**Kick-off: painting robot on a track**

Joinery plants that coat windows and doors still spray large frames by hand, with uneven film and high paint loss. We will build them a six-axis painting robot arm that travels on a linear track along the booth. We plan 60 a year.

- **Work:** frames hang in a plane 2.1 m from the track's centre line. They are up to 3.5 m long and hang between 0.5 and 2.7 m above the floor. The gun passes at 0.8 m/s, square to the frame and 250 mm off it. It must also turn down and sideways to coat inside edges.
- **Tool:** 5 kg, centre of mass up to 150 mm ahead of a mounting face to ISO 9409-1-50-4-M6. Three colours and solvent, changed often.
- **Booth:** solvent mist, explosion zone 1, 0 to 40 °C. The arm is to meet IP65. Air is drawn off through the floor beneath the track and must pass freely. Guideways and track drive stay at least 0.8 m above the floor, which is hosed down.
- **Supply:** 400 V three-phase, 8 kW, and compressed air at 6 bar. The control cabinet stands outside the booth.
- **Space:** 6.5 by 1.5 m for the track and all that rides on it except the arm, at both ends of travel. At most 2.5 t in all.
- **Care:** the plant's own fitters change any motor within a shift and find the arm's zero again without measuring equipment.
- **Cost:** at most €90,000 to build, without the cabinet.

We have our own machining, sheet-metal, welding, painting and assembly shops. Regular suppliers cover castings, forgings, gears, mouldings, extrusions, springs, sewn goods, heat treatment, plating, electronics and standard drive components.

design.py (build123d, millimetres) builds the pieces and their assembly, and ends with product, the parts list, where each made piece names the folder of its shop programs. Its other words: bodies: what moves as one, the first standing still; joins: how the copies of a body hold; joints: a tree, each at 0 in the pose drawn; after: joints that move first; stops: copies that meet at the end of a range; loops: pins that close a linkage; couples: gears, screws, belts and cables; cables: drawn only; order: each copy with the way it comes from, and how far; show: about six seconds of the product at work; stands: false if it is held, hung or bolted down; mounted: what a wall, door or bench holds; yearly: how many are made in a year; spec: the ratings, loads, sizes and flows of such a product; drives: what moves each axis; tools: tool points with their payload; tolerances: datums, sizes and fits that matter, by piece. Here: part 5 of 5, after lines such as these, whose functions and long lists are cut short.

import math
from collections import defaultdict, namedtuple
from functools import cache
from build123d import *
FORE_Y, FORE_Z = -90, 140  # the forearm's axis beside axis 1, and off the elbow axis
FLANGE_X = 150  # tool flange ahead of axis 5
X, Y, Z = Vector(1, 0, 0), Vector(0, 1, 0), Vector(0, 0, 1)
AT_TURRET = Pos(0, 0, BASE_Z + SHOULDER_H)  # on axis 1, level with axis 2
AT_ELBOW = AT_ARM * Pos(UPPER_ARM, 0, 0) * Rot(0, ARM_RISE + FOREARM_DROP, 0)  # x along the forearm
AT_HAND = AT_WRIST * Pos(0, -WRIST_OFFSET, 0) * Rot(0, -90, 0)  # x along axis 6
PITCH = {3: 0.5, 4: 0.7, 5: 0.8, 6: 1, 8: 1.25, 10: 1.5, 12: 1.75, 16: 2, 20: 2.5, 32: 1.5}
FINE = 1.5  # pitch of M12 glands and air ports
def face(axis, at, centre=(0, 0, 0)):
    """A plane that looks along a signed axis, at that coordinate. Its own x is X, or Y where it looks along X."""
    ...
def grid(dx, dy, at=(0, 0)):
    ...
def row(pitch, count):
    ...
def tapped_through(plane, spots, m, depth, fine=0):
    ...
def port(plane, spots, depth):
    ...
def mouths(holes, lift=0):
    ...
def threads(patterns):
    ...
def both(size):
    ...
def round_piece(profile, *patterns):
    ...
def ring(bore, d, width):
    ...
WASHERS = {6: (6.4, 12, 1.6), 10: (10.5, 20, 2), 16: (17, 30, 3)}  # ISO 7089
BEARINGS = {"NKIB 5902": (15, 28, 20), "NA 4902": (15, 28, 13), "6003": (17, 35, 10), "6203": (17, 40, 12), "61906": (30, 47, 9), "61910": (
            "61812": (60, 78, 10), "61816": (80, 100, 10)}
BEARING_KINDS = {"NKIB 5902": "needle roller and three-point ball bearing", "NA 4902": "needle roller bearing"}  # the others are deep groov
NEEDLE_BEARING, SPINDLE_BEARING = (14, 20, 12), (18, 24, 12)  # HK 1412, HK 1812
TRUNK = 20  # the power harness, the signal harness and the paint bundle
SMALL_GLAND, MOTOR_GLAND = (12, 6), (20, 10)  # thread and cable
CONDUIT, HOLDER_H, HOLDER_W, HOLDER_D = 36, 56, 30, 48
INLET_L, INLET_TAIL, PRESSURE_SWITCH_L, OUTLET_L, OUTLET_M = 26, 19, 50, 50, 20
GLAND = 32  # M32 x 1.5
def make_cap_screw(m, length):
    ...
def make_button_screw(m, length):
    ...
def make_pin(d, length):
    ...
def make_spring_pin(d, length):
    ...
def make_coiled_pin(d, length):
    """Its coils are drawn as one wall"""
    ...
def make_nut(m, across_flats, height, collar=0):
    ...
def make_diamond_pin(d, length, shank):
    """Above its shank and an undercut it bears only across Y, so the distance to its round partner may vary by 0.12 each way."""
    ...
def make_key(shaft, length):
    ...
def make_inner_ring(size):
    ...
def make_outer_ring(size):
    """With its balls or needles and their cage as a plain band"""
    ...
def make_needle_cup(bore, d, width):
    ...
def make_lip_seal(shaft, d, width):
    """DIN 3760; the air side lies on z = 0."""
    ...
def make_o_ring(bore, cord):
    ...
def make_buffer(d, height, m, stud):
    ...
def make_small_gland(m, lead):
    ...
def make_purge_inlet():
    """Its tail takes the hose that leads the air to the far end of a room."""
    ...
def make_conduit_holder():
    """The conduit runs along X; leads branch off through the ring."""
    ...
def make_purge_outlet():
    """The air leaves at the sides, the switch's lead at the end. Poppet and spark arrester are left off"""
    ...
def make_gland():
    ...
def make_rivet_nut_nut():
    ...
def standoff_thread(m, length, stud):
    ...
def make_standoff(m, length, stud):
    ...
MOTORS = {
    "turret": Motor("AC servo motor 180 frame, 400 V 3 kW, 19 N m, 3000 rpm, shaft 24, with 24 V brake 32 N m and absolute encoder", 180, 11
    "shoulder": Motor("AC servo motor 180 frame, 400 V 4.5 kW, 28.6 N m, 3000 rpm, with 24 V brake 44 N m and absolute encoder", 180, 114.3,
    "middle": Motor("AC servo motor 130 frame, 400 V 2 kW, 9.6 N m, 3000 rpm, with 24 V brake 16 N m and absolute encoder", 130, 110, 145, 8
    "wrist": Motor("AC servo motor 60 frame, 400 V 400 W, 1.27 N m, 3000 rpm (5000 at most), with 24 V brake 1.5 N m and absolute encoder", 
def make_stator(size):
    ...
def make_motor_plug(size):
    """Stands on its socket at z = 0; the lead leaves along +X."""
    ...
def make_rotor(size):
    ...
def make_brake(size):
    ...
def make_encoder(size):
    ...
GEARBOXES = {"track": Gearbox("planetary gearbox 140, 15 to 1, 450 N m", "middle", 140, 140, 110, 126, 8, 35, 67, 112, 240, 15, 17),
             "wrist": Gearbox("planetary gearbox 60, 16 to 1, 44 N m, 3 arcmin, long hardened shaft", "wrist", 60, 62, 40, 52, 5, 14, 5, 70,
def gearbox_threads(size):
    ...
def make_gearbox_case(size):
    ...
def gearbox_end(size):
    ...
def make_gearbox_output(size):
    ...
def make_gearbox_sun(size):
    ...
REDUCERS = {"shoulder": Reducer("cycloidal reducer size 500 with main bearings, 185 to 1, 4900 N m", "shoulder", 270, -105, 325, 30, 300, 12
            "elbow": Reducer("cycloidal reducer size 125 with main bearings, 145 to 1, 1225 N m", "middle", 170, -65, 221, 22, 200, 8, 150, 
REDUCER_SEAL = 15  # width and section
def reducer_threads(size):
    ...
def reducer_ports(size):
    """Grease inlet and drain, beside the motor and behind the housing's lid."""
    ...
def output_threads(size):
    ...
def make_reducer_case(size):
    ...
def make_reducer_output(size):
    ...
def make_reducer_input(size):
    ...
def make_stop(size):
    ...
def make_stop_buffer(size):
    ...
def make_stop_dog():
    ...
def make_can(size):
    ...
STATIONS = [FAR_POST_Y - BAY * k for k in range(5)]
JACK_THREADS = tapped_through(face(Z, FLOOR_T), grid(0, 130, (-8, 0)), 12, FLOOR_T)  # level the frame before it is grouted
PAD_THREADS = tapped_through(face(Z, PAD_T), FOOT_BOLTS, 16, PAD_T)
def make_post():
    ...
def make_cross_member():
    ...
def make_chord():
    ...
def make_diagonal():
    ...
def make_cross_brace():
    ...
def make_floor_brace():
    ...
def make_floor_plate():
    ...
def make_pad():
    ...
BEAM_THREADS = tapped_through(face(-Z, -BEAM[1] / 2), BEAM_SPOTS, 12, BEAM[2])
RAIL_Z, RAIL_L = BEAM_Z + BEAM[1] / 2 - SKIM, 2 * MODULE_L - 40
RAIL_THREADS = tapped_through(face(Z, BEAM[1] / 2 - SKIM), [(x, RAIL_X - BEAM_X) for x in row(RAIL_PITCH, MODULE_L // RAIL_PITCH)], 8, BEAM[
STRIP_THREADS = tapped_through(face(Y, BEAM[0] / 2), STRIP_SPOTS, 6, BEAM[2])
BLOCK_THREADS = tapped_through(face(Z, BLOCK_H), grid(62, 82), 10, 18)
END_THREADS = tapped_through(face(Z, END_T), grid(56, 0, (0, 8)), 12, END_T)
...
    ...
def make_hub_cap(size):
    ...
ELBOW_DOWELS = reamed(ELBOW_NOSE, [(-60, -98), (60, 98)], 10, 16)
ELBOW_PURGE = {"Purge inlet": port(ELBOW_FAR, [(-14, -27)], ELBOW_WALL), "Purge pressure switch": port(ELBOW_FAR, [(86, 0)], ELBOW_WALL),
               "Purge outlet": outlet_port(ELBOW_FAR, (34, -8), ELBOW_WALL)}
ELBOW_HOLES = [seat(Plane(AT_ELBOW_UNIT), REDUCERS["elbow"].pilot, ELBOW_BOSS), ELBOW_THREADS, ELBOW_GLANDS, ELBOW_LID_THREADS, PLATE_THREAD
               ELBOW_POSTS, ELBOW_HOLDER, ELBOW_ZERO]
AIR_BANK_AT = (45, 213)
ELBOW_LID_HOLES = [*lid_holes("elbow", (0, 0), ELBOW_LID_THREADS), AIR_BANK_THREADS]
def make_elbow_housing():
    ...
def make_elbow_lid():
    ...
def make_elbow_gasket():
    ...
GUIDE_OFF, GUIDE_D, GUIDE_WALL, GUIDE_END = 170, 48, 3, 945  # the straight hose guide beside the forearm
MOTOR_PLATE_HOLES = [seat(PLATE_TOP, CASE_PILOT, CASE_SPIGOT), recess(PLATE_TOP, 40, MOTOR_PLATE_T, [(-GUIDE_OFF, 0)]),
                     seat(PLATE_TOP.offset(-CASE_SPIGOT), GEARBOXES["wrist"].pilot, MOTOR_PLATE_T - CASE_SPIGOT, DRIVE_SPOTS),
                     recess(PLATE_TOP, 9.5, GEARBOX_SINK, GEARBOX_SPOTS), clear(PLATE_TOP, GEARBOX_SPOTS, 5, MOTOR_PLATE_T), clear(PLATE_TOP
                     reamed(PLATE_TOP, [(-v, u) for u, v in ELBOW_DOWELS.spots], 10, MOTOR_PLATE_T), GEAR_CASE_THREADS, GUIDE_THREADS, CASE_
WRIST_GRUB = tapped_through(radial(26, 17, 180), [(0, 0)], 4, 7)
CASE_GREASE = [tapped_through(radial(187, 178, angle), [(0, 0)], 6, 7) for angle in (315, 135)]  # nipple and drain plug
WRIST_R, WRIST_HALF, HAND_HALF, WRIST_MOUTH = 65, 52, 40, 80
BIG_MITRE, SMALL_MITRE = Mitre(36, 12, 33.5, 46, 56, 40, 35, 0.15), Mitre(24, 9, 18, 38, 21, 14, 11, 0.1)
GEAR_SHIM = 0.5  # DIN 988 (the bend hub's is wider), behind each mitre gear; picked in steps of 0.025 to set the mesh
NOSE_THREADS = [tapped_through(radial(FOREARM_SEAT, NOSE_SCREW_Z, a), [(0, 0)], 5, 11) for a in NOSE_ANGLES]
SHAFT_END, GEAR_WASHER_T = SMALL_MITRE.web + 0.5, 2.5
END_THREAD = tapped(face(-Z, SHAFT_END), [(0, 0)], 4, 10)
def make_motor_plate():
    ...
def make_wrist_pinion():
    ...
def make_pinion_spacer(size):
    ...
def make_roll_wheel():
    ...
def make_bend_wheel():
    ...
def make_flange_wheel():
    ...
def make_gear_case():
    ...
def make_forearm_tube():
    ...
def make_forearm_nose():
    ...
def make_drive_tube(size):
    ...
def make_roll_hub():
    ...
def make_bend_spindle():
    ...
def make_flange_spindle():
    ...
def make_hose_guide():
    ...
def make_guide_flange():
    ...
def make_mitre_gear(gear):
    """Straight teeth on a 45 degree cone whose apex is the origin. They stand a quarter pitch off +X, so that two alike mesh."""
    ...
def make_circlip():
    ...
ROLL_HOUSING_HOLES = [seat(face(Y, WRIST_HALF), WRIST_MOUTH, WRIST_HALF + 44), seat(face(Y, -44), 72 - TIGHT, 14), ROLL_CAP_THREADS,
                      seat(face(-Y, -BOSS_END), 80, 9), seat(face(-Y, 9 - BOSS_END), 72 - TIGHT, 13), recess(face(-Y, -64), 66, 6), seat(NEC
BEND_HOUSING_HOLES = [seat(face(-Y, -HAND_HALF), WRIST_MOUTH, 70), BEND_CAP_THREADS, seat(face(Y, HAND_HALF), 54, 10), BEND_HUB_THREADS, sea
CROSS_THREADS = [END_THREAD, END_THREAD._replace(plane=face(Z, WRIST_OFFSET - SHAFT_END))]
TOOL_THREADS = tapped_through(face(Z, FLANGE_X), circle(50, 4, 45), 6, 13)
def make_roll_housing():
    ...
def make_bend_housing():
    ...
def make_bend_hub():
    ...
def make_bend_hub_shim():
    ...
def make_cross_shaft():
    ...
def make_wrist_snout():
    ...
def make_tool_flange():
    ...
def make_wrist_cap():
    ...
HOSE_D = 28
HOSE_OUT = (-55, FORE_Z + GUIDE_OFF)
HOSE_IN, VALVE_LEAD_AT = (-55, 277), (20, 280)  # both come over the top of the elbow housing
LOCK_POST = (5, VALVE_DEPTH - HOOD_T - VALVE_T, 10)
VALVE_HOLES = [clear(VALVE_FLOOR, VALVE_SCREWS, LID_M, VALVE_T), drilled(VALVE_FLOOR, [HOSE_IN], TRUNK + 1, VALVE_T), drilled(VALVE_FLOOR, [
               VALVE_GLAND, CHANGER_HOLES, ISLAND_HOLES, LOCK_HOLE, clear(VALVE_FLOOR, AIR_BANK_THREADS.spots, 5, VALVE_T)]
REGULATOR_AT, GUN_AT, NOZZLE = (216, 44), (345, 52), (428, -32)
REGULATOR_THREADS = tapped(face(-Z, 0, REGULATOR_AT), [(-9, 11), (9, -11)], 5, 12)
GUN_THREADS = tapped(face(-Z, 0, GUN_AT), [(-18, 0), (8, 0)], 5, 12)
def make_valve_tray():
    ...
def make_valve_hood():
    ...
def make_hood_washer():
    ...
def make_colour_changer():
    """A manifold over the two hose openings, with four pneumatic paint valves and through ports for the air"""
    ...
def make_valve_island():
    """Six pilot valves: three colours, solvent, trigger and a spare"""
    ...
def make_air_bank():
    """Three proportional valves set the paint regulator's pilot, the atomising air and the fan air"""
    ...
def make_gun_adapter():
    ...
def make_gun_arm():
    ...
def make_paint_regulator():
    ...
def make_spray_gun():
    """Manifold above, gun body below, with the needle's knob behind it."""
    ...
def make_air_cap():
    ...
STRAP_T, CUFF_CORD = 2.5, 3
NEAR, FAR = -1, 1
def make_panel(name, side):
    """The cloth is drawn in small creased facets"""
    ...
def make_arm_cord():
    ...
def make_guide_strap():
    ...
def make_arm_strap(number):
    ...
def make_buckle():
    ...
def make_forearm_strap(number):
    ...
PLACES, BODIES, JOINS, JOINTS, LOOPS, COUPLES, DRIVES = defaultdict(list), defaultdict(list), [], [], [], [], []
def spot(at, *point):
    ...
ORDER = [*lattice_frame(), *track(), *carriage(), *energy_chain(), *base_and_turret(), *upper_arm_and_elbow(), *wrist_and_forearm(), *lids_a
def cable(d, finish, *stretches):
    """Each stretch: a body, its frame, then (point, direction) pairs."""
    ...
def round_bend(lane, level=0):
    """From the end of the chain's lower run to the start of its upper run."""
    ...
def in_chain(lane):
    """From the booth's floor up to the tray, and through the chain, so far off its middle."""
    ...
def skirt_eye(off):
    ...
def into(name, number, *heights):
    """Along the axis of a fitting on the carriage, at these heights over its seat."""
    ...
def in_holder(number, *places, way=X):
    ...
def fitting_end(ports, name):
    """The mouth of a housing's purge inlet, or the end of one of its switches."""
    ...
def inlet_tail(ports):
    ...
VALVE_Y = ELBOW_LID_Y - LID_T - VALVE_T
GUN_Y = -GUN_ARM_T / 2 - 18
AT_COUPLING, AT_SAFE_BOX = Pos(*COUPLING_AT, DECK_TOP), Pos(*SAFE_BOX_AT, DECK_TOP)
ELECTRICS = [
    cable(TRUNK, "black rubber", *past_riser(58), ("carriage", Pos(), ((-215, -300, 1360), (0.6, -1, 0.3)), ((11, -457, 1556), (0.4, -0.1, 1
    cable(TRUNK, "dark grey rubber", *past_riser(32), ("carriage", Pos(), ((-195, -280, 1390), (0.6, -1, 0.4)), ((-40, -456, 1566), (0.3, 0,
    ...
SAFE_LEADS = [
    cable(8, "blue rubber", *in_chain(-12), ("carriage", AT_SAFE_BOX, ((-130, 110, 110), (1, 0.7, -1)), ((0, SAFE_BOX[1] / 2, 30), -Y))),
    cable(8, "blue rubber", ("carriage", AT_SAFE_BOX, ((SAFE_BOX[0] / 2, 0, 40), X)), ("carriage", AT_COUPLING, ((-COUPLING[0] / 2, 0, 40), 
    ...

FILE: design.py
HOSES = [
    cable(TRUNK, "white rubber", *in_chain(-55), ("carriage", AT_COUPLING, ((-220, 190, 130), (1, 0.4, -0.4)), ((12, COUPLING[1] / 2, 55), -Y))),  # three colours, solvent and air
    cable(12, "white rubber", *in_chain(-30), ("carriage", AT_COUPLING, ((-220, 155, 125), (1, 0.4, -0.4)), ((-14, COUPLING[1] / 2, 55), -Y))),  # purge air
    # The conduit slides and swivels in its holders, so that its three loops share their slack; 1.7 m of it hangs free for axis 1.
    cable(CONDUIT, "white rubber", ("carriage", AT_COUPLING, ((0, 0, COUPLING[2]), Z), ((0, 0, 260), Z), ((-50, 210, 450), (-0.3, 1, 0.3)), ((-110, 400, 680), Z)),
          ("turret", AT_TURRET, ((-420, 580, -170), (0.4, -1, 0)), ((-265, 235, -188), (0.4, -1, 0))), *in_holder(3, *both(HOLDER_W)),
          ("turret", AT_TURRET, ((75, 202, -194), (0.3, 1, 0.1)), ((148, 296, -115), (0.6, 0.1, 1))), *in_holder(4, *both(HOLDER_W)), *in_holder(1, *both(HOLDER_W)), *in_holder(5, *both(HOLDER_W)),
          ("forearm", AT_ELBOW, ((-88, 268, 54), (0, 0.1, 1)), ((80, 328, 200), (1, 0.1, 0.1)), ((211, 204, 222), -Y)), *in_holder(2, *both(-HOLDER_W), way=-X)),
    cable(8, "white rubber", ("carriage", AT_COUPLING, ((COUPLING[0] / 2, 15, 60), X), ((195, 103, 125), (1, 0.1, 0.3))),
          ("carriage", Pos(), *skirt_eye(33), ((60, 230, 1310), (1, -0.2, 0.1)), ((240, -60, 1400), (0, -1, 0.2)), ((220, -270, 1462), (-0.2, -1, 0))), into("Purge inlet", 1, INLET_L)),
    cable(8, "white rubber", *in_holder(3, 0), ("turret", AT_TURRET, ((-33, 119, -153), (-0.3, 0, 1)), fitting_end(TURRET_PURGE, "Purge inlet"))),
    cable(8, "white rubber", ("turret", AT_TURRET, inlet_tail(TURRET_PURGE), ((-66, 22, -120), -Y), ((-66, -15, -28), (0, 0.5, 1)), ((125, -50, 111), (1, -0.5, 0.4)),
                              ((300, -130, 156), (1, -0.4, 0)), ((453, -200, 10), (0, -0.2, -1)))),  # tied to the upper post
    cable(8, "white rubber", *in_holder(2, 0, way=-X), ("forearm", AT_ELBOW, ((11, 92, 202), (-1, -0.3, -0.4)), fitting_end(ELBOW_PURGE, "Purge inlet"))),
    cable(8, "white rubber", ("forearm", AT_ELBOW, inlet_tail(ELBOW_PURGE), ((-41, -39, 161), (-0.7, -1, -0.7)), ((-57, -81, 111), (-0.2, -0.9, -1)), ((-82, -180, -10), (0.2, -0.8, -1)))),
    cable(TRUNK, "white rubber", *in_holder(2, 0, way=-X), ("forearm", AT_ELBOW, ((-45, 25, 275), (-0.4, -1, 0.2)), ((HOSE_IN[0], -90, HOSE_IN[1]), -Y), ((HOSE_IN[0], VALVE_Y, HOSE_IN[1]), -Y))),
    *[cable(4, "white rubber", ("forearm", AT_ELBOW, ((-38, VALVE_Y - 25, 304 + z), X), ((80, VALVE_Y - 25, 304 + z), X))) for z in row(6, 6)],  # the island's supply; pilots of four paint valves and the trigger
    *[cable(d, "white rubber", ("forearm", AT_ELBOW, ((-38, VALVE_Y - y, z), X), ((AIR_BANK_AT[0] - 47, VALVE_Y - y, z), X)))
      for d, (y, z) in zip((10, 8, 8, 4), grid(14, 16, (20, AIR_BANK_AT[1])))],  # the air valves' supply; atomising air, fan air and the regulator's pilot
    cable(HOSE_D, "black rubber", ("forearm", AT_ELBOW, ((HOSE_OUT[0], VALVE_Y, HOSE_OUT[1]), Y), ((HOSE_OUT[0], -200, HOSE_OUT[1]), Y), ((60, FORE_Y, HOSE_OUT[1]), X),
                                   ((GUIDE_END, FORE_Y, HOSE_OUT[1]), X), ((1215, -190, 152), (1, -0.3, -0.8)), ((1560, -230, -40), (1, 0, -0.1))),
          ("tool", AT_HAND, ((0, -10, -255), X), ((REGULATOR_AT[0], GUN_Y, REGULATOR_AT[1] - 40), Z))),
    cable(8, "black rubber", ("tool", AT_HAND, ((REGULATOR_AT[0] - 32, GUN_Y, REGULATOR_AT[1] + 42), Z), ((184, GUN_Y, 140), Z), ((246, GUN_Y, 202), X), ((308, GUN_Y - 8, 140), (0.2, 0, -1)),
                              ((GUN_AT[0] - 20, GUN_Y - 8, GUN_AT[1] + 44), -Z))),  # atomising air
    cable(6, "#b4bacb rubber", ("tool", AT_HAND, ((REGULATOR_AT[0] - 12, GUN_Y, REGULATOR_AT[1] + 42), Z), ((250, -8, 128), (1, 0.1, 0)), ((318, -14, 124), (1, -0.4, -0.2)), ((GUN_AT[0] - 4, GUN_Y - 8, GUN_AT[1] + 44), -Z))),  # fan air
    cable(8, "dark grey rubber", ("tool", AT_HAND, ((REGULATOR_AT[0] + 8, GUN_Y, REGULATOR_AT[1] + 46), Z), ((260, -30, 132), X), ((GUN_AT[0] - 52, GUN_Y - 8, GUN_AT[1] + 36), -Z))),  # paint
    cable(4, "black rubber", ("tool", AT_HAND, ((REGULATOR_AT[0] + 42, GUN_Y, REGULATOR_AT[1]), X), ((273, -26, 21), (-0.2, 0, -1)), ((GUN_AT[0] - 58, GUN_Y - 8, NOZZLE[1]), X)))]  # trigger air
# The links in the chain's rolling bend belong to neither tray nor carriage; their cheeks are drawn as strands between the two runs
ROLLING_BEND = [cable(CHAIN_H / 3, "black plastic", *round_bend(lane, level)) for lane in both(CHAIN_W - CHAIN_H / 3) for level in row(CHAIN_H / 3, 3)]
CABLES = ELECTRICS + SAFE_LEADS + HOSES + ROLLING_BEND


def made(folder, material, finish, *patterns):
    return {"folder": folder, "material": material, "finish": finish, **({"threads": threads(patterns)} if patterns else {})}


def bought(name, material, finish, grams, *patterns, stud=None, fine=0, **more):
    """stud: (thread, from z, to z) of a male thread. fine: its pitch, if that is not the coarse one."""
    male = [{"male": True, "d": stud[0], "pitch": fine or PITCH[stud[0]], "from": [0, 0, stud[1]], "to": [0, 0, stud[2]]}] if stud else []
    return {"bought": name, "material": material, "finish": finish, "grams": round(grams, 1), **({"threads": threads(patterns) + male} if patterns or stud else {}), **more}


def registers(*patterns):
    """Large seats are held to H8; reamed dowel holes to H7 and a close position."""
    bands = {"seat": {"size": "H8"}, "reamed": {"size": "H7", "position": 0.06}}
    return {"features": [{"at": spot(mouth, 0, 0, -holes.depth / 2), "d": holes.d, **bands[holes.kind]} for holes in patterns for mouth in mouths(holes)]}


def copies(name, piece):
    return [place * piece for place in PLACES[name]]


S235, S355, SHEET_STEEL, ALLOY, GEAR_STEEL = "mild steel S235", "structural steel S355", "steel DC01", "alloy steel 42CrMo4", "case-hardening steel 16MnCr5"
IRON, CAST_ALUMINIUM, ALUMINIUM, SHEET_ALUMINIUM = "ductile iron", "aluminium A356", "aluminium 6061-T6", "aluminium 5052-H32"
WHITE, GREEN, PALE_GREEN, BLUE_GREY, DARK = "#e6e2d6 paint", "#4c8a2c paint", "#b3c4a6 paint", "#b4bacb paint", "#232323 paint"
FABRIC = "#eeece4 fabric"
TURRET_REDUCER = "hollow cycloidal reducer size 320 with main bearings and centre gear, 44 to 1, 3100 N m"
RAIL_SET = "profile rail and carriages 35, flanged, 4760 long, 49.5 kN"
CHAIN = f"energy chain 60 x 180, pitch 90, radius 175, {len(CHAIN_PLACES) - 2} links, conductive, self-supporting over 3 m, one link with reverse bend, steel end brackets"
# Screws on reducers, stops and end plates are class 12.9, the others 8.8. Metal flanges and motor cans go together on anaerobic flange sealant,
# screws that end inside a housing on thread sealant, and bearing rings with one shoulder on retaining compound; none is drawn
LOCKED = ("Cap screw M4x10", "Cap screw M5x10", "Cap screw M12x30", "Set screw M4x6", "Set screw M6x8",  # on shafts and thin sheet
          "Cap screw M8x16", "Cap screw M8x30", "Cap screw M10x25")  # in the strikers, the elbow's reducer and the stop of axis 1
GUN = "automatic air spray gun with manifold, G1/4"


AXES = ("track", "turret", "shoulder", "elbow", "roll", "bend", "flange")
SPRAY_CYCLE = [(-1260, 0, -8, -32, 0, 40, 0, 1.4), (720, 0, -8, -32, 0, 40, 0, 2.1), (720, 30, 12, -22, 28, 10, 90, 0.9), (-540, -30, 12, -22, -28, 10, 90, 1.6),
               (0, 0, 0, 0, 0, 0, 0, 1)]


def units():
    """The motors, gearboxes, reducers, bearings and screws in use."""
    pieces = {}
    for size, motor in MOTORS.items():
        for part, finish, share in (("stator", "black paint", 0.56), ("rotor", "steel", 0.25), ("brake", "dark grey paint", 0.15), ("encoder", "#8c1f1a plastic", 0.04)):
            pieces[f"{size.capitalize()} motor {part}"] = bought(motor.name, "steel", finish, 1000 * motor.kg * share)
    for size, box in GEARBOXES.items():
        for part, finish, share, holes in (("case", "dark grey paint", 0.65, gearbox_threads(size)), ("output", "steel", 0.31, gearbox_end(size)), ("sun", "steel", 0.04, [])):
            pieces[f"{size.capitalize()} gearbox {part}"] = bought(box.name, "steel", finish, 1000 * box.kg * share, *holes)
    for size, unit in REDUCERS.items():
        for part, finish, share, holes in (("case", "blackened steel", 0.38, [reducer_threads(size), *reducer_ports(size)]), ("output", "steel", 0.6, [output_threads(size)]), ("input", "steel", 0.02, [])):
            pieces[f"{size.capitalize()} reducer {part}"] = bought(unit.name, "steel", finish, 1000 * unit.kg * share, *holes)
    for size, (bore, d, width) in BEARINGS.items():
        for part, share in (("outer", 0.65), ("inner", 0.35)):
            pieces[f"Bearing {size} {part} ring"] = bought(f"{BEARING_KINDS.get(size, 'ball bearing')} {size} C3, {bore} x {d} x {width}", "bearing steel", "ground steel",
                                                           0.0042 * (d * d - bore * bore) * width * share)
    for kind, standard in (("Cap screw", "ISO4762"), ("Button screw", "ISO7380"), ("Set screw", "ISO4026"), ("Dowel", "ISO2338"), ("Washer", "ISO7089"), ("Lock nut", "ISO7040")):
        pieces |= {name: {"bought": name.replace(kind, standard) + ", thread lock" * (name in LOCKED)} for name in PLACES if name.startswith(kind)}
    return pieces


if __name__ == "__main__":
    assembly = Compound(children=[
        *copies("Floor plate", make_floor_plate()),  # Floor plate
        *copies("Post", make_post()),  # Post
        *copies("Cross member", make_cross_member()),  # Cross member
        *copies("Pad", make_pad()),  # Pad
        *copies("Cross brace", make_cross_brace()),  # Cross brace
        *copies("Floor brace", make_floor_brace()),  # Floor brace
        *copies("Chord", make_chord()),  # Chord
        *copies("Diagonal", make_diagonal()),  # Diagonal
        *copies("Tray bracket", make_tray_bracket()),  # Tray bracket
        *copies("Rivet nut", make_rivet_nut_nut()),  # Rivet nut
        *copies("Foot plate", make_foot_plate()),  # Foot plate
        *copies("Gusset", make_gusset()),  # Gusset
        *copies("Foot rib", make_foot_rib()),  # Foot rib
        *copies("Saddle", make_saddle()),  # Saddle
        *copies("Beam shim", make_beam_shim()),  # Beam shim
        *copies("Track beam", make_track_beam()),  # Track beam
        *copies("End block", make_end_block()),  # End block
        *copies("Rack ledge", make_rack_ledge()),  # Rack ledge
        *copies("Rack guard", make_rack_guard()),  # Rack guard
        *copies("End plate", make_end_plate()),  # End plate
        *copies("Switch bracket", make_switch_bracket()),  # Switch bracket
        *copies("Profile rail", make_rail()),  # Profile rail
        *copies("Rail block", make_rail_block()),  # Rail block
        *copies("Rack", make_rack()),  # Rack
        *copies("Track buffer", make_buffer(*TRACK_BUFFER)),  # Track buffer
        *copies("Overtravel switch", make_overtravel_switch()),  # Overtravel switch
        *copies("Switch nut", make_nut(12, 17, 4)),  # Switch nut
        *copies("Earth lug", make_earth_lug()),  # Earth lug
        *copies("Chain tray", make_chain_tray()),  # Chain tray
        *copies("Carriage plate", make_carriage_plate()),  # Carriage plate
        *copies("Buffer striker", make_buffer_striker()),  # Buffer striker
        *copies("Riser foot", make_riser_foot()),  # Riser foot
        *copies("Riser tube", make_riser_tube()),  # Riser tube
        *copies("Deck", make_deck()),  # Deck
        *copies("Riser flange", make_riser_flange()),  # Riser flange
        *copies("Chain arm", make_chain_arm()),  # Chain arm
        *copies("Track gearbox case", make_gearbox_case("track")),  # Track gearbox case
        *copies("Track gearbox output", make_gearbox_output("track")),  # Track gearbox output
        *copies("Track gearbox sun", make_gearbox_sun("track")),  # Track gearbox sun
        *copies("Track pinion", make_track_pinion()),  # Track pinion
        *copies("Pinion washer", ring(13, 45, PINION_WASHER_T)),  # Pinion washer
        *copies("Middle motor stator", make_stator("middle")),  # Middle motor stator
        *copies("Middle motor rotor", make_rotor("middle")),  # Middle motor rotor
        *copies("Middle motor brake", make_brake("middle")),  # Middle motor brake
        *copies("Middle motor encoder", make_encoder("middle")),  # Middle motor encoder
        *copies("Track motor can", make_can("track")),  # Track motor can
        *copies("Terminal box", make_deck_box(TERMINAL_BOX, *TERMINAL_GLANDS)),  # Terminal box
        *copies("Hose coupling", make_deck_box(COUPLING)),  # Hose coupling
        *copies("Sensor junction box", make_deck_box(SAFE_BOX)),  # Sensor junction box
        *copies("Cable gland", make_gland()),  # Cable gland
        *copies("Motor gland", make_small_gland(*MOTOR_GLAND)),  # Motor gland
        *copies("Gland nut", make_nut(20, 24, 4)),  # Gland nut
        *copies("Fitting nut", make_nut(12, 17, 4)),  # Fitting nut
        *copies("Track cover", make_track_cover()),  # Track cover
        *copies("Side strip", make_side_strip()),  # Side strip
        *copies("Chain lower run", make_chain_run(LOWER_RUN, "fixed")),  # Chain lower run
        *copies("Chain upper run", make_chain_run(UPPER_RUN[::-1], "moving")),  # Chain upper run
        *copies("Turret reducer carrier", make_turret_reducer_carrier()),  # Turret reducer carrier
        *copies("Turret reducer case", make_turret_reducer_case()),  # Turret reducer case
        *copies("Turret reducer centre gear", make_centre_gear()),  # Turret reducer centre gear
        *copies("Turret plate", make_turret_plate()),  # Turret plate
        *copies("Turret motor stator", make_stator("turret")),  # Turret motor stator
        *copies("Turret motor rotor", make_rotor("turret")),  # Turret motor rotor
        *copies("Turret motor brake", make_brake("turret")),  # Turret motor brake
        *copies("Turret motor encoder", make_encoder("turret")),  # Turret motor encoder
        *copies("Turret pinion", make_turret_pinion()),  # Turret pinion
        *copies("Diamond pin", make_diamond_pin(10, 24, 11)),  # Diamond pin
        *copies("Cable tube", round_piece(CABLE_TUBE)),  # Cable tube
        *copies("Turret", make_turret()),  # Turret
        *copies("Grease nipple", make_grease_nipple()),  # Grease nipple
        *copies("Short grease nipple", make_short_nipple()),  # Short grease nipple
        *copies("Base neck", make_base_neck()),  # Base neck
        *copies("Turret seal", make_lip_seal(*TURRET_SEAL)),  # Turret seal
        *copies("Tube seal", make_lip_seal(*TUBE_SEAL)),  # Tube seal
        *copies("Turret stop", make_stop("turret")),  # Turret stop
        *copies("Turret lug", make_stop("lug")),  # Turret lug
        *copies("Stop dog", make_stop_dog()),  # Stop dog
        *copies("Turret buffer", make_stop_buffer("turret")),  # Turret buffer
        *copies("Shoulder buffer", make_stop_buffer("shoulder")),  # Shoulder buffer
        *copies("Elbow buffer", make_stop_buffer("elbow")),  # Elbow buffer
        *copies("Base", make_base()),  # Base
        *copies("Connector plate", make_connector_plate()),  # Connector plate
        *copies("Power socket", make_base_socket()),  # Power socket
        *copies("Power plug", make_base_plug()),  # Power plug
        *copies("Signal socket", make_base_socket()),  # Signal socket
        *copies("Signal plug", make_base_plug()),  # Signal plug
        *copies("Upper arm", make_upper_arm()),  # Upper arm
        *copies("Elbow housing", make_elbow_housing()),  # Elbow housing
        *copies("Elbow reducer case", make_reducer_case("elbow")),  # Elbow reducer case
        *copies("Elbow reducer output", make_reducer_output("elbow")),  # Elbow reducer output

        *copies("Elbow reducer input", make_reducer_input("elbow")),  # Elbow reducer input
        *copies("Elbow seal", make_lip_seal(150, 180, REDUCER_SEAL)),  # Elbow seal
        *copies("Elbow stop", make_stop("elbow")),  # Elbow stop
        *copies("Shoulder reducer case", make_reducer_case("shoulder")),  # Shoulder reducer case
        *copies("Shoulder reducer output", make_reducer_output("shoulder")),  # Shoulder reducer output
        *copies("Shoulder reducer input", make_reducer_input("shoulder")),  # Shoulder reducer input
        *copies("Shoulder motor stator", make_stator("shoulder")),  # Shoulder motor stator
        *copies("Shoulder motor rotor", make_rotor("shoulder")),  # Shoulder motor rotor
        *copies("Shoulder motor brake", make_brake("shoulder")),  # Shoulder motor brake
        *copies("Shoulder motor encoder", make_encoder("shoulder")),  # Shoulder motor encoder
        *copies("Shoulder seal", make_lip_seal(240, 270, REDUCER_SEAL)),  # Shoulder seal
        *copies("Shoulder stop", make_stop("shoulder")),  # Shoulder stop
        *copies("Shoulder cap", make_hub_cap("shoulder")),  # Shoulder cap
        *copies("Shoulder cap O-ring", make_o_ring(cap_groove(HUBS["shoulder"].mouth)[0], CORD)),  # Shoulder cap O-ring
        *copies("Elbow cap", make_hub_cap("elbow")),  # Elbow cap
        *copies("Elbow cap O-ring", make_o_ring(cap_groove(HUBS["elbow"].mouth)[0], CORD)),  # Elbow cap O-ring
        *copies("Wrist snout", make_wrist_snout()),  # Wrist snout
        *copies("Tool flange", make_tool_flange()),  # Tool flange
        *copies("Bearing 6003 outer ring", make_outer_ring("6003")),  # Bearing 6003 outer ring
        *copies("Bearing 6003 inner ring", make_inner_ring("6003")),  # Bearing 6003 inner ring
        *copies("Flange seal", make_lip_seal(22, 35, 7)),  # Flange seal
        *copies("Small mitre gear", make_mitre_gear(SMALL_MITRE)),  # Small mitre gear
        *copies("Small gear shim", ring(SMALL_MITRE.bore + 0.1, 20, GEAR_SHIM)),  # Small gear shim
        *copies("Gear washer", ring(4.3, 18, GEAR_WASHER_T)),  # Gear washer
        *copies("Bend hub", make_bend_hub()),  # Bend hub
        *copies("Cross shaft", make_cross_shaft()),  # Cross shaft
        *copies("Bearing 6203 outer ring", make_outer_ring("6203")),  # Bearing 6203 outer ring
        *copies("Bearing 6203 inner ring", make_inner_ring("6203")),  # Bearing 6203 inner ring
        *copies("Bearing NKIB 5902 outer ring", make_outer_ring("NKIB 5902")),  # Bearing NKIB 5902 outer ring
        *copies("Bearing NKIB 5902 inner ring", make_inner_ring("NKIB 5902")),  # Bearing NKIB 5902 inner ring
        *copies("Bearing NA 4902 outer ring", make_outer_ring("NA 4902")),  # Bearing NA 4902 outer ring
        *copies("Bearing NA 4902 inner ring", make_inner_ring("NA 4902")),  # Bearing NA 4902 inner ring
        *copies("Bend housing", make_bend_housing()),  # Bend housing
        *copies("Wrist cap", make_wrist_cap()),  # Wrist cap
        *copies("Wrist cap O-ring", make_o_ring(cap_groove(WRIST_MOUTH)[0], CORD)),  # Wrist cap O-ring
        *copies("Flange spindle", make_flange_spindle()),  # Flange spindle
        *copies("Bend spindle", make_bend_spindle()),  # Bend spindle
        *copies("Roll hub", make_roll_hub()),  # Roll hub
        *copies("Flange tube", make_drive_tube("flange")),  # Flange tube
        *copies("Bend tube", make_drive_tube("bend")),  # Bend tube
        *copies("Roll tube", make_drive_tube("roll")),  # Roll tube
        *copies("Roll housing", make_roll_housing()),  # Roll housing
        *copies("Bearing 61910 outer ring", make_outer_ring("61910")),  # Bearing 61910 outer ring
        *copies("Bearing 61910 inner ring", make_inner_ring("61910")),  # Bearing 61910 inner ring
        *copies("Wrist seal", make_lip_seal(60, 80, 8)),  # Wrist seal
        *copies("Bend hub shim", make_bend_hub_shim()),  # Bend hub shim
        *copies("Circlip", make_circlip()),  # Circlip
        *copies("Large mitre gear", make_mitre_gear(BIG_MITRE)),  # Large mitre gear
        *copies("Large gear shim", ring(BIG_MITRE.bore + 0.1, 50, GEAR_SHIM)),  # Large gear shim
        *copies("Bearing 61906 outer ring", make_outer_ring("61906")),  # Bearing 61906 outer ring
        *copies("Bearing 61906 inner ring", make_inner_ring("61906")),  # Bearing 61906 inner ring
        *copies("Forearm nose", make_forearm_nose()),  # Forearm nose
        *copies("Gear case", make_gear_case()),  # Gear case
        *copies("Forearm tube", make_forearm_tube()),  # Forearm tube
        *copies("Roll wheel", make_roll_wheel()),  # Roll wheel
        *copies("Bend wheel", make_bend_wheel()),  # Bend wheel
        *copies("Flange wheel", make_flange_wheel()),  # Flange wheel
        *copies("Bearing 61816 outer ring", make_outer_ring("61816")),  # Bearing 61816 outer ring
        *copies("Bearing 61816 inner ring", make_inner_ring("61816")),  # Bearing 61816 inner ring
        *copies("Key 6x6x18", make_key(40, 18)),  # Key 6x6x18
        *copies("Spring pin 6x10", make_spring_pin(6, 10)),  # Spring pin 6x10
        *copies("Bearing 61812 outer ring", make_outer_ring("61812")),  # Bearing 61812 outer ring
        *copies("Bearing 61812 inner ring", make_inner_ring("61812")),  # Bearing 61812 inner ring
        *copies("Spring pin 5x32", make_spring_pin(5, 32)),  # Spring pin 5x32
        *copies("Coiled pin 5x22", make_coiled_pin(5, 22)),  # Coiled pin 5x22
        *copies("Needle bearing", make_needle_cup(*NEEDLE_BEARING)),  # Needle bearing
        *copies("Spindle needle bearing", make_needle_cup(*SPINDLE_BEARING)),  # Spindle needle bearing
        *copies("Motor plate", make_motor_plate()),  # Motor plate
        *copies("Wrist gearbox case", make_gearbox_case("wrist")),  # Wrist gearbox case
        *copies("Wrist gearbox output", make_gearbox_output("wrist")),  # Wrist gearbox output
        *copies("Wrist gearbox sun", make_gearbox_sun("wrist")),  # Wrist gearbox sun
        *copies("Wrist pinion", make_wrist_pinion()),  # Wrist pinion
        *copies("Roll pinion spacer", make_pinion_spacer("roll")),  # Roll pinion spacer
        *copies("Bend pinion spacer", make_pinion_spacer("bend")),  # Bend pinion spacer
        *copies("Flange pinion spacer", make_pinion_spacer("flange")),  # Flange pinion spacer
        *copies("Wrist motor stator", make_stator("wrist")),  # Wrist motor stator
        *copies("Wrist motor rotor", make_rotor("wrist")),  # Wrist motor rotor
        *copies("Wrist motor brake", make_brake("wrist")),  # Wrist motor brake
        *copies("Wrist motor encoder", make_encoder("wrist")),  # Wrist motor encoder
        *copies("Large motor plug", make_motor_plug("shoulder")),  # Large motor plug
        *copies("Middle motor plug", make_motor_plug("middle")),  # Middle motor plug
        *copies("Wrist motor plug", make_motor_plug("wrist")),  # Wrist motor plug
        *copies("Hose guide", make_hose_guide()),  # Hose guide
        *copies("Guide flange", make_guide_flange()),  # Guide flange
        *copies("Gun adapter", make_gun_adapter()),  # Gun adapter
        *copies("Gun arm", make_gun_arm()),  # Gun arm
        *copies("Spray gun", make_spray_gun()),  # Spray gun
        *copies("Air cap", make_air_cap()),  # Air cap
        *copies("Turret lid", make_turret_lid()),  # Turret lid
        *copies("Terminal post", make_standoff(*TERMINAL_POST)),  # Terminal post
        *copies("Turret terminal plate", make_terminal_plate("turret")),  # Turret terminal plate
        *copies("Elbow terminal plate", make_terminal_plate("elbow")),  # Elbow terminal plate
        *copies("Board standoff", make_standoff(*STANDOFF)),  # Board standoff
        *copies("Junction board", make_junction_board()),  # Junction board
        *copies("Harness terminal block", make_terminal_block()),  # Harness terminal block
        *copies("Purge pressure switch", make_pressure_switch()),  # Purge pressure switch
        *copies("Purge outlet", make_purge_outlet()),  # Purge outlet
        *copies("Conduit holder", make_conduit_holder()),  # Conduit holder
        *copies("Purge inlet", make_purge_inlet()),  # Purge inlet
        *copies("Shoulder motor can", make_can("shoulder")),  # Shoulder motor can
        *copies("Turret gasket", make_turret_gasket()),  # Turret gasket
        *copies("Elbow lid", make_elbow_lid()),  # Elbow lid
        *copies("Small gland", make_small_gland(*SMALL_GLAND)),  # Small gland
        *copies("Elbow motor can", make_can("elbow")),  # Elbow motor can
        *copies("Elbow gasket", make_elbow_gasket()),  # Elbow gasket
        *copies("Valve tray", make_valve_tray()),  # Valve tray
        *copies("Colour changer", make_colour_changer()),  # Colour changer
        *copies("Valve island", make_valve_island()),  # Valve island
        *copies("Air valve bank", make_air_bank()),  # Air valve bank
        *copies("Hood standoff", make_standoff(*LOCK_POST)),  # Hood standoff
        *copies("Valve hood", make_valve_hood()),  # Valve hood
        *copies("Hood washer", make_hood_washer()),  # Hood washer
        *copies("Paint regulator", make_paint_regulator()),  # Paint regulator
        *copies("Skirt near panel", make_panel("skirt", NEAR)),  # Skirt near panel
        *copies("Skirt far panel", make_panel("skirt", FAR)),  # Skirt far panel
        *copies("Skirt cord", make_o_ring(417, CUFF_CORD)),  # Skirt cord
        *copies("Turret cover near panel", make_panel("turret", NEAR)),  # Turret cover near panel
        *copies("Turret cover far panel", make_panel("turret", FAR)),  # Turret cover far panel
        *copies("Turret cover cord", make_o_ring(177, CUFF_CORD)),  # Turret cover cord
        *copies("Arm cover near panel", make_panel("arm", NEAR)),  # Arm cover near panel
        *copies("Arm cover far panel", make_panel("arm", FAR)),  # Arm cover far panel
        *copies("Lower arm strap", make_arm_strap(0)),  # Lower arm strap
        *copies("Upper arm strap", make_arm_strap(1)),  # Upper arm strap
        *copies("Arm cover cord", make_arm_cord()),  # Arm cover cord
        *copies("Forearm cover near panel", make_panel("forearm", NEAR)),  # Forearm cover near panel
        *copies("Forearm cover far panel", make_panel("forearm", FAR)),  # Forearm cover far panel
        *copies("Elbow strap", make_forearm_strap(0)),  # Elbow strap
        *copies("Wrist strap", make_forearm_strap(1)),  # Wrist strap
        *copies("Guide strap", make_guide_strap()),  # Guide strap
        *copies("Strap buckle", make_buckle()),  # Strap buckle
        *copies("Elbow cover near panel", make_panel("elbow", NEAR)),  # Elbow cover near panel
        *copies("Elbow cover far panel", make_panel("elbow", FAR)),  # Elbow cover far panel
        *copies("Elbow cover cord", make_o_ring(120, CUFF_CORD)),  # Elbow cover cord
        *copies("Wrist cover near panel", make_panel("wrist", NEAR)),  # Wrist cover near panel
        *copies("Wrist cover far panel", make_panel("wrist", FAR)),  # Wrist cover far panel
        *copies("Wrist cover cord", make_o_ring(56, CUFF_CORD)),  # Wrist cover cord
        *copies("Button screw M3x6", make_button_screw(3, 6)),  # Button screw M3x6
        *copies("Button screw M5x16", make_button_screw(5, 16)),  # Button screw M5x16
        *copies("Button screw M6x16", make_button_screw(6, 16)),  # Button screw M6x16
        *copies("Button screw M6x20", make_button_screw(6, 20)),  # Button screw M6x20
        *copies("Cap screw M4x10", make_cap_screw(4, 10)),  # Cap screw M4x10
        *copies("Cap screw M4x12", make_cap_screw(4, 12)),  # Cap screw M4x12
        *copies("Cap screw M5x10", make_cap_screw(5, 10)),  # Cap screw M5x10
        *copies("Cap screw M5x12", make_cap_screw(5, 12)),  # Cap screw M5x12
        *copies("Cap screw M5x16", make_cap_screw(5, 16)),  # Cap screw M5x16
        *copies("Cap screw M5x20", make_cap_screw(5, 20)),  # Cap screw M5x20
        *copies("Cap screw M5x25", make_cap_screw(5, 25)),  # Cap screw M5x25
        *copies("Cap screw M6x10", make_cap_screw(6, 10)),  # Cap screw M6x10
        *copies("Cap screw M6x16", make_cap_screw(6, 16)),  # Cap screw M6x16
        *copies("Cap screw M6x20", make_cap_screw(6, 20)),  # Cap screw M6x20
        *copies("Cap screw M6x25", make_cap_screw(6, 25)),  # Cap screw M6x25
        *copies("Cap screw M8x12", make_cap_screw(8, 12)),  # Cap screw M8x12
        *copies("Cap screw M8x16", make_cap_screw(8, 16)),  # Cap screw M8x16
        *copies("Cap screw M8x20", make_cap_screw(8, 20)),  # Cap screw M8x20
        *copies("Cap screw M8x25", make_cap_screw(8, 25)),  # Cap screw M8x25
        *copies("Cap screw M8x30", make_cap_screw(8, 30)),  # Cap screw M8x30
        *copies("Cap screw M8x35", make_cap_screw(8, 35)),  # Cap screw M8x35
        *copies("Cap screw M8x40", make_cap_screw(8, 40)),  # Cap screw M8x40
        *copies("Cap screw M8x45", make_cap_screw(8, 45)),  # Cap screw M8x45
        *copies("Cap screw M10x25", make_cap_screw(10, 25)),  # Cap screw M10x25
        *copies("Cap screw M10x30", make_cap_screw(10, 30)),  # Cap screw M10x30
        *copies("Cap screw M10x40", make_cap_screw(10, 40)),  # Cap screw M10x40
        *copies("Cap screw M12x30", make_cap_screw(12, 30)),  # Cap screw M12x30
        *copies("Cap screw M12x35", make_cap_screw(12, 35)),  # Cap screw M12x35
        *copies("Cap screw M12x40", make_cap_screw(12, 40)),  # Cap screw M12x40
        *copies("Cap screw M12x45", make_cap_screw(12, 45)),  # Cap screw M12x45
        *copies("Cap screw M12x60", make_cap_screw(12, 60)),  # Cap screw M12x60
        *copies("Cap screw M16x40", make_cap_screw(16, 40)),  # Cap screw M16x40
        *copies("Cap screw M16x45", make_cap_screw(16, 45)),  # Cap screw M16x45
        *copies("Cap screw M16x50", make_cap_screw(16, 50)),  # Cap screw M16x50
        *copies("Cap screw M16x55", make_cap_screw(16, 55)),  # Cap screw M16x55
        *copies("Cap screw M20x55", make_cap_screw(20, 55)),  # Cap screw M20x55
        *copies("Dowel 6x10", make_pin(6, 10)),  # Dowel 6x10
        *copies("Dowel 6x16", make_pin(6, 16)),  # Dowel 6x16
        *copies("Dowel 10x24", make_pin(10, 24)),  # Dowel 10x24
        *copies("Set screw M4x6", make_set_screw(4, 6)),  # Set screw M4x6
        *copies("Set screw M6x6", make_set_screw(6, 6)),  # Set screw M6x6
        *copies("Set screw M6x8", make_set_screw(6, 8)),  # Set screw M6x8
        *copies("Set screw M8x10", make_set_screw(8, 10)),  # Set screw M8x10
        *copies("Set screw M12x20", make_set_screw(12, 20)),  # Set screw M12x20
        *copies("Lock nut M5", make_nut(5, 8, 4.7, 1.5)),  # Lock nut M5
        *copies("Lock nut M6", make_nut(6, 10, 5.2, 1.8)),  # Lock nut M6
        *copies("Washer M6", ring(*WASHERS[6])),  # Washer M6
        *copies("Washer M10", ring(*WASHERS[10])),  # Washer M10
        *copies("Washer M16", ring(*WASHERS[16])),  # Washer M16
    ])

product = {
    "name": "Six-axis painting robot arm on a linear track",
    "yearly": 60,
    "pieces": {
        "Post": made("post", S235, WHITE),
        "Cross member": made("cross_member", S235, WHITE),
        "Chord": made("chord", S235, WHITE),
        "Diagonal": made("diagonal", S235, WHITE),
        "Cross brace": made("cross_brace", S235, WHITE),
        "Floor brace": made("floor_brace", S235, WHITE),
        "Floor plate": made("floor_plate", S235, WHITE, JACK_THREADS),
        "Pad": made("pad", S235, WHITE, PAD_THREADS),
        "Tray bracket": made("tray_bracket", S235, WHITE),
        "Foot plate": made("foot_plate", S235, GREEN),
        "Gusset": made("gusset", S235, GREEN),
        "Foot rib": made("foot_rib", S235, GREEN),
        "Saddle": made("saddle", S235, GREEN),
        "Beam shim": made("beam_shim", "galvanised steel DX51D", "zinc steel"),
        "Track beam": made("track_beam", S355, GREEN, RAIL_THREADS, STRIP_THREADS, BEAM_THREADS),
        "End block": made("end_block", S235, GREEN, END_THREADS),
        "Rack ledge": made("rack_ledge", S355, DARK, LEDGE_THREADS, GUARD_THREADS),
        "Rack guard": made("rack_guard", SHEET_STEEL, DARK),
        "End plate": made("end_plate", S235, GREEN, BUFFER_THREADS, EARTH_THREAD),
        "Switch bracket": made("switch_bracket", S235, GREEN),
        "Track cover": made("track_cover", SHEET_STEEL, GREEN),
        "Side strip": made("side_strip", "aluminium 6063-T6", "aluminium"),
        "Chain tray": made("chain_tray", "galvanised steel DX51D", "zinc steel"),
        "Carriage plate": made("carriage_plate", S355, DARK, *STRIKER_THREADS),
        "Buffer striker": made("buffer_striker", S235, DARK),
        "Riser foot": made("riser_foot", S355, DARK, RISER_FOOT_THREADS),
        "Riser tube": made("riser_tube", S355, DARK),
        "Riser flange": made("riser_flange", S355, DARK, RISER_THREADS),
        "Deck": made("deck", S235, DARK, DECK_THREADS),
        "Chain arm": made("chain_arm", S235, DARK),
        "Track pinion": made("track_pinion", GEAR_STEEL, "blackened steel"),
        "Track motor can": made("track_motor_can", "aluminium 1050-H14", BLUE_GREY),
        "Base": made("base", IRON, "dark grey paint", *BASE_HOLES),
        "Connector plate": made("connector_plate", ALUMINIUM, "aluminium", SOCKET_THREADS, *PORT_PURGE.values()),
        "Base neck": made("base_neck", IRON, GREEN, *NECK_HOLES),
        "Turret plate": made("turret_plate", S355, GREEN, *TABLE_HOLES, NIPPLE_THREAD, GREASE_OUTLET),
        "Cable tube": made("cable_tube", "stainless steel 304", "stainless steel"),
        "Turret stop": made("turret_stop", S355, "blackened steel"),
        "Turret lug": made("turret_lug", S355, "blackened steel"),
        "Stop dog": made("stop_dog", S355, "blackened steel"),
        "Shoulder stop": made("shoulder_stop", S355, "blackened steel"),
        "Elbow stop": made("elbow_stop", S355, "blackened steel"),
        "Turret buffer": made("turret_buffer", "TPU", "black rubber"),
        "Shoulder buffer": made("shoulder_buffer", "TPU", "black rubber"),
        "Elbow buffer": made("elbow_buffer", "TPU", "black rubber"),
        "Turret pinion": made("turret_pinion", GEAR_STEEL, "blackened steel", TURRET_GRUB),
        "Turret": made("turret", IRON, GREEN, *TURRET_HOLES),
        "Turret gasket": made("turret_gasket", "rubber FKM", "black rubber"),
        "Turret lid": made("turret_lid", ALUMINIUM, GREEN, *TURRET_LID_HOLES),
        "Shoulder motor can": made("shoulder_motor_can", "aluminium 1050-H14", BLUE_GREY),
        "Junction board": made("junction_board", "FR4", "green"),
        "Upper arm": made("upper_arm", CAST_ALUMINIUM, GREEN, *hub_holes("shoulder"), *hub_holes("elbow"), ARM_PORT),
        "Shoulder cap": made("shoulder_cap", ALUMINIUM, GREEN, *hub_cap_holes("shoulder")),
        "Elbow cap": made("elbow_cap", ALUMINIUM, GREEN, *hub_cap_holes("elbow")),
        "Elbow housing": made("elbow_housing", CAST_ALUMINIUM, GREEN, *ELBOW_HOLES),
        "Elbow gasket": made("elbow_gasket", "rubber FKM", "black rubber"),
        "Elbow lid": made("elbow_lid", ALUMINIUM, GREEN, *ELBOW_LID_HOLES),
        "Elbow motor can": made("elbow_motor_can", "aluminium 1050-H14", BLUE_GREY),
        "Motor plate": made("motor_plate", ALUMINIUM, "aluminium", *MOTOR_PLATE_HOLES),
        "Wrist pinion": made("wrist_pinion", GEAR_STEEL, "blackened steel", WRIST_GRUB),
        "Roll pinion spacer": made("roll_pinion_spacer", ALUMINIUM, "aluminium"),
        "Bend pinion spacer": made("bend_pinion_spacer", ALUMINIUM, "aluminium"),
        "Flange pinion spacer": made("flange_pinion_spacer", ALUMINIUM, "aluminium"),
        "Roll wheel": made("roll_wheel", ALLOY, "steel"),
        "Bend wheel": made("bend_wheel", ALLOY, "steel"),
        "Flange wheel": made("flange_wheel", ALLOY, "steel"),
        "Gear case": made("gear_case", ALUMINIUM, GREEN, *CASE_GREASE),
        "Forearm tube": made("forearm_tube", ALUMINIUM, GREEN),
        "Forearm nose": made("forearm_nose", ALUMINIUM, GREEN, *NOSE_THREADS),
        "Roll tube": made("roll_tube", S355, "steel"),
        "Bend tube": made("bend_tube", S355, "steel"),
        "Flange tube": made("flange_tube", S355, "steel"),
        "Roll hub": made("roll_hub", ALLOY, "blackened steel"),
        "Bend spindle": made("bend_spindle", ALLOY, "steel"),
        "Flange spindle": made("flange_spindle", ALLOY, "steel", END_THREAD),
        "Roll housing": made("roll_housing", ALUMINIUM, GREEN, *ROLL_HOUSING_HOLES),
        "Bend hub": made("bend_hub", ALLOY, "blackened steel"),
        "Cross shaft": made("cross_shaft", ALLOY, "steel", *CROSS_THREADS),
        "Bend housing": made("bend_housing", ALUMINIUM, GREEN, *BEND_HOUSING_HOLES),
        "Wrist snout": made("wrist_snout", ALUMINIUM, GREEN),
        "Tool flange": made("tool_flange", "stainless steel 420", "stainless steel", END_THREAD, TOOL_THREADS),
        "Wrist cap": made("wrist_cap", ALUMINIUM, GREEN),
        "Hose guide": made("hose_guide", ALUMINIUM, DARK),
        "Guide flange": made("guide_flange", ALUMINIUM, DARK),
        "Valve tray": made("valve_tray", SHEET_ALUMINIUM, PALE_GREEN, *VALVE_HOLES),
        "Valve hood": made("valve_hood", SHEET_ALUMINIUM, PALE_GREEN),
        "Gun adapter": made("gun_adapter", ALUMINIUM, "aluminium"),
        "Gun arm": made("gun_arm", ALUMINIUM, "aluminium"),
        "Skirt near panel": made("skirt_near_panel", "fabric", FABRIC),
        "Skirt far panel": made("skirt_far_panel", "fabric", FABRIC),
        "Turret cover near panel": made("turret_cover_near_panel", "fabric", FABRIC),
        "Turret cover far panel": made("turret_cover_far_panel", "fabric", FABRIC),
        "Arm cover near panel": made("arm_cover_near_panel", "fabric", FABRIC),
        "Arm cover far panel": made("arm_cover_far_panel", "fabric", FABRIC),
        "Elbow cover near panel": made("elbow_cover_near_panel", "fabric", FABRIC),
        "Elbow cover far panel": made("elbow_cover_far_panel", "fabric", FABRIC),
        "Forearm cover near panel": made("forearm_cover_near_panel", "fabric", FABRIC),
        "Forearm cover far panel": made("forearm_cover_far_panel", "fabric", FABRIC),
        "Wrist cover near panel": made("wrist_cover_near_panel", "fabric", FABRIC),
        "Wrist cover far panel": made("wrist_cover_far_panel", "fabric", FABRIC),
        "Turret terminal plate": made("turret_terminal_plate", "galvanised steel DX51D", "zinc steel", *terminal_holes("turret")),
        "Elbow terminal plate": made("elbow_terminal_plate", "galvanised steel DX51D", "zinc steel", *terminal_holes("elbow")),
        "Bend hub shim": made("bend_hub_shim", "stainless steel 304", "stainless steel"),
        "Lower arm strap": bought("hook-and-loop strap 40 x 800", "fabric", "black fabric", 45, flexible=True),
        "Upper arm strap": bought("hook-and-loop strap 40 x 600", "fabric", "black fabric", 35, flexible=True),
        "Elbow strap": bought("hook-and-loop strap 38 x 600", "fabric", "black fabric", 35, flexible=True),
        "Wrist strap": bought("hook-and-loop cuff 75 x 400", "fabric", "black fabric", 40, flexible=True),
        "Guide strap": bought("hook-and-loop strap 38 x 300", "fabric", "black fabric", 18, flexible=True),
        "Strap buckle": bought("ladder buckle for 38 mm webbing", "aluminium", "aluminium", 7),
        "Skirt cord": bought("elastic cord 3 x 1400", "rubber", "white rubber", 9, flexible=True),
        "Turret cover cord": bought("elastic cord 3 x 650", "rubber", "white rubber", 4, flexible=True),
        "Arm cover cord": bought("elastic cord 3 x 1150", "rubber", "white rubber", 7, flexible=True),
        "Elbow cover cord": bought("elastic cord 3 x 450", "rubber", "white rubber", 3, flexible=True),
        "Wrist cover cord": bought("elastic cord 3 x 250", "rubber", "white rubber", 2, flexible=True),
        "Profile rail": bought(RAIL_SET, "bearing steel", "ground steel", 6.3 * RAIL_L),
        "Rail block": bought(RAIL_SET, "bearing steel", "ground steel", 1560, BLOCK_THREADS),
        "Rack": bought("hardened rack, module 3, 29 x 29", "steel C45", "blackened steel", 27000),
        "Track buffer": bought(f"profile damper 65 x 58, stroke {BUFFER_STROKE}, 460 J in an emergency, stud M12", "rubber", "black rubber", 140, stud=(12, 0, -TRACK_BUFFER[3])),
        "Overtravel switch": bought("inductive proximity sensor M12 x 1, NAMUR 8 V, 4 mm", "brass", "nickel", 30, stud=(12, 0, 5 - SWITCH_L), fine=1),
        "Switch nut": bought("sensor nut M12 x 1, 17 across flats", "brass", "nickel", 4, tapped_through(face(Z, 4), [(0, 0)], 12, 4, 1)),
        "Earth lug": bought("crimped cable lug M8, 10 mm2", "copper", "nickel", 6),
        "Rivet nut": bought("blind rivet nut M6, reduced head, sheet 0.5-3, steel", "zinc steel", "zinc steel", 3, RIVET_NUT),
        "Chain lower run": bought(CHAIN, "PA6-GF30", "black plastic", 3900),
        "Chain upper run": bought(CHAIN, "PA6-GF30", "black plastic", 7400, CHAIN_THREADS),
        "Terminal box": bought("Ex e terminal box 150 x 180 x 80, 400 V 25 A", "aluminium", "light grey paint", 1900, *TERMINAL_GLANDS),
        "Hose coupling": bought("multiple hose coupling, four paint lines, air and a three-way purge outlet, 20 bar", "stainless steel", "stainless steel", 1400),
        "Sensor junction box": bought("Ex i junction box 76 x 80 x 60, 24 plug-in poles, 30 V", "aluminium", "#2a4f8f paint", 380),
        "Pinion washer": bought("shaft end washer 13 x 45 x 8, hardened", "steel", "blackened steel", 90),
        "Gear washer": bought("shaft end washer 4.3 x 18 x 2.5, hardened", "steel", "blackened steel", 4),
        "Hood washer": bought("square plate washer 5.5 x 32 x 32 x 1.5", "stainless steel", "stainless steel", 12),
        "Small gland": bought("Ex cable gland M12 x 1.5, 6 mm", "brass", "nickel", 12, stud=(12, 0, -7), fine=FINE),
        "Purge outlet": bought("purge relief valve M20 x 1.5, opens at 5 mbar, with flow switch 200 l/min, NAMUR 8 V", "brass", "nickel", 140, stud=(OUTLET_M, 0, -7), fine=FINE),
        "Conduit holder": bought("swivelling conduit holder 36 with branch outlet, stud M12 x 1.5", "aluminium", "black paint", 90, stud=(12, 0, -8), fine=FINE),
        "Purge inlet": bought("push-in fitting M12 x 1.5 for 8 mm hose, orifice 3, with hose tail", "brass", "nickel", 22, stud=(12, 0, -7), fine=FINE),
        "Cable gland": bought("Ex cable gland M32 x 1.5, 20 mm", "brass", "nickel", 95, stud=(GLAND, 0, -8)),
        "Motor gland": bought("Ex cable gland M20 x 1.5, 10 mm", "brass", "nickel", 45, stud=(20, 0, -7), fine=FINE),
        "Gland nut": bought("gland nut M20 x 1.5, 24 across flats", "brass", "nickel", 6, tapped_through(face(Z, 4), [(0, 0)], 20, 4, FINE)),
        "Fitting nut": bought("gland nut M12 x 1.5, 17 across flats", "brass", "nickel", 4, port(face(Z, 4), [(0, 0)], 4)),
        "Power socket": bought("keyed Ex flange socket, size 32, 500 V, 6 poles 41 A and 18 poles 22 A", "aluminium", "nickel", 140),
        "Power plug": bought("keyed Ex circular plug, size 32, 500 V, 6 poles 41 A and 18 poles 22 A", "aluminium", "nickel", 260),
        "Signal socket": bought("keyed Ex flange socket, size 32, 48 poles 50 V 7.5 A", "aluminium", "nickel", 140),
        "Signal plug": bought("keyed Ex circular plug, size 32, 48 poles 50 V 7.5 A", "aluminium", "nickel", 260),
        "Turret reducer carrier": bought(TURRET_REDUCER, "steel", "steel", 42000, CARRIER_THREADS),
        "Turret reducer case": bought(TURRET_REDUCER, "steel", "blackened steel", 31000, CASE_THREADS, LUG_THREADS),
        "Turret reducer centre gear": bought(TURRET_REDUCER, "hardened steel", "steel", 6500),
        "Turret seal": bought("rotary shaft seal 360 x 390 x 15, FKM", "rubber FKM", "black rubber", 420),
        "Tube seal": bought("rotary shaft seal 55 x 70 x 8, FKM", "rubber FKM", "black rubber", 25),
        "Shoulder seal": bought("rotary shaft seal 240 x 270 x 15, FKM", "rubber FKM", "black rubber", 290),
        "Elbow seal": bought("rotary shaft seal 150 x 180 x 15, FKM", "rubber FKM", "black rubber", 180),
        "Wrist seal": bought("rotary shaft seal 60 x 80 x 8, FKM", "rubber FKM", "black rubber", 39),
        "Flange seal": bought("rotary shaft seal 22 x 35 x 7, FKM", "rubber FKM", "black rubber", 9),
        "Shoulder cap O-ring": bought("O-ring 246 x 2.5, FKM", "rubber FKM", "black rubber", 7),

        "Elbow cap O-ring": bought("O-ring 168 x 2.5, FKM", "rubber FKM", "black rubber", 5),
        "Wrist cap O-ring": bought("O-ring 76 x 2.5, FKM", "rubber FKM", "black rubber", 2),
        "Grease nipple": bought("extended grease nipple M8", "steel", "blackened steel", 18, stud=(8, 0, -8)),
        "Short grease nipple": bought("grease nipple DIN 71412 A M6", "steel", "zinc steel", 3, stud=(6, 0, -5)),
        "Purge pressure switch": bought("pressure switch 0.5 mbar, M12 x 1.5, 24 V, intrinsically safe", "brass", "brass", 90, stud=(12, 0, -LID_T), fine=FINE),
        "Board standoff": bought("hexagon standoff M3 x 8, male and female", "brass", "nickel", 2, standoff_thread(*STANDOFF), stud=(3, 0, -STANDOFF[2])),
        "Terminal post": bought("hexagon standoff M6 x 170, male and female", "steel", "zinc steel", 115, standoff_thread(*TERMINAL_POST), stud=(6, 0, -TERMINAL_POST[2])),
        "Hood standoff": bought("hexagon standoff M5 x 75, male and female", "steel", "zinc steel", 33, standoff_thread(*LOCK_POST), stud=(5, 0, -LOCK_POST[2])),
        "Large mitre gear": bought("mitre gear, module 2, 36 teeth, case hardened and lapped, square bore 35 on 40", "hardened steel", "blackened steel", 230),
        "Large gear shim": bought("shim ring DIN 988 40 x 50 x 0.5", "spring steel", "steel", 3),
        "Small mitre gear": bought("mitre gear, module 2, 24 teeth, case hardened and lapped, square bore 11 on 14", "hardened steel", "blackened steel", 110),
        "Small gear shim": bought("shim ring DIN 988 14 x 20 x 0.5", "spring steel", "steel", 0.6),
        "Spring pin 6x10": bought("slotted spring pin ISO 8752 6 x 10", "spring steel", "blackened steel", 1),
        "Spring pin 5x32": bought("slotted spring pin ISO 8752 5 x 32", "spring steel", "blackened steel", 3),
        "Needle bearing": bought("drawn cup needle bearing HK 1412, 14 x 20 x 12", "bearing steel", "steel", 11),
        "Spindle needle bearing": bought("drawn cup needle bearing HK 1812, 18 x 24 x 12", "bearing steel", "steel", 13),
        "Coiled pin 5x22": bought("heavy coiled spring pin ISO 8748 5 x 22", "spring steel", "blackened steel", 2.5),
        "Diamond pin": bought("diamond dowel pin 10 x 24, hardened and ground", "steel", "ground steel", 12),
        "Circlip": bought("external circlip DIN 471 40 x 1.75", "spring steel", "blackened steel", 6, flexible=True),
        "Key 6x6x18": bought("parallel key DIN 6885 A 6 x 6 x 18", "steel C45", "steel", 5),
        "Harness terminal block": bought("plug-in feed-through terminal strip, 16 poles 630 V 41 A, partition, 36 poles 160 V 8 A", "PA6", "grey plastic", 170),
        "Large motor plug": bought("keyed angled hybrid plug M23, 630 V 30 A (60 A peak)", "zinc", "nickel", 110),
        "Middle motor plug": bought("keyed angled hybrid plug M17, 630 V 20 A", "zinc", "nickel", 60),
        "Wrist motor plug": bought("keyed angled hybrid plug M15, 630 V 14 A", "zinc", "nickel", 25),
        "Colour changer": bought("colour change manifold with four pneumatic valves and air ports, 20 bar", "stainless steel", "stainless steel", 1100),
        "Valve island": bought("valve island, six solenoid valves 24 V 1 W, intrinsically safe", "aluminium", "#2a4f8f plastic", 450),
        "Air valve bank": bought("three proportional pressure valves on one base, 0 to 6 bar, 500 l/min each, 24 V 4-20 mA, intrinsically safe", "aluminium", "aluminium", 600),
        "Paint regulator": bought("air-piloted paint pressure regulator, G1/4, on a hose block with through ports for atomising, fan and trigger air", "stainless steel", "dark grey paint", 520, REGULATOR_THREADS),
        "Spray gun": bought(GUN, "aluminium", "#8d8a7c paint", 950, GUN_THREADS),
        "Air cap": bought(GUN, "aluminium", "black paint", 50),
        **units()},
    "bodies": dict(BODIES),
    "joins": JOINS,
    "joints": [joint | {"after": {name: 0 for name in AXES if name != joint["name"]}} if joint["name"] in AXES else joint for joint in JOINTS],
    "loops": LOOPS,
    "couples": COUPLES,
    "drives": DRIVES,
    "stops": [{"joint": "track", "at": end, "between": [f"Buffer striker-{k}", f"Track buffer-{j}"]} for end, k, j in zip(STROKE, (1, 4), (1, 3))],
    "tools": [{"on": "Tool flange-1", "at": spot(AT_HAND, FLANGE_X, 0, 0), "payload_kg": 5}],
    "tolerances": {"Base": registers(BASE_HOLES[0], *BASE_DOWELS), "Base neck": registers(NECK_HOLES[0], NECK_HOLES[2], NECK_DOWELS), "Turret plate": registers(TABLE_HOLES[0], TABLE_HOLES[-1]),
                   "Turret": registers(TURRET_HOLES[1], TURRET_DOWELS), "Upper arm": registers(*(hub_holes(size)[2] for size in HUBS)),
                   "Elbow housing": registers(ELBOW_HOLES[0], ELBOW_DOWELS), "Motor plate": registers(MOTOR_PLATE_HOLES[6]),
                   "Carriage plate": registers(RISER_HOLES[1]), "Riser foot": registers(RISER_FOOT_DOWELS), "Riser flange": registers(RISER_DOWELS),
                   "together": [["Motor plate", "Gear case"], ["Gear case", "Forearm tube"], ["Flange spindle", "Flange tube"], ["Bend spindle", "Bend tube"]]},
    "cables": CABLES,
    "order": ORDER,
    "show": [{"move": dict(zip(AXES, pose)), "seconds": seconds} for *pose, seconds in SPRAY_CYCLE],
    "stands": False,
    "mounted": [f"Floor plate-{k + 1}" for k in range(2 * len(STATIONS))],
    "spec": {"grams": 2030000, "volts": 400, "watts": 8000, "ip": 65, "celsius": [0, 40], "ambient": 40, "mates": [["Tool flange-1", "PCD 50"]],
             "flows": [{"of": "air", "bar": 0.02, "in": spot(PLACES["Purge inlet"][inlet], 0, 0, 5), "out": spot(PLACES["Purge outlet"][outlet], 0, 0, 5)}
                       for inlet, outlet in ((0, 0), (2, 1), (1, 2))]},  # the track motor's can, turret with base, and elbow, at their overpressure while purged
}
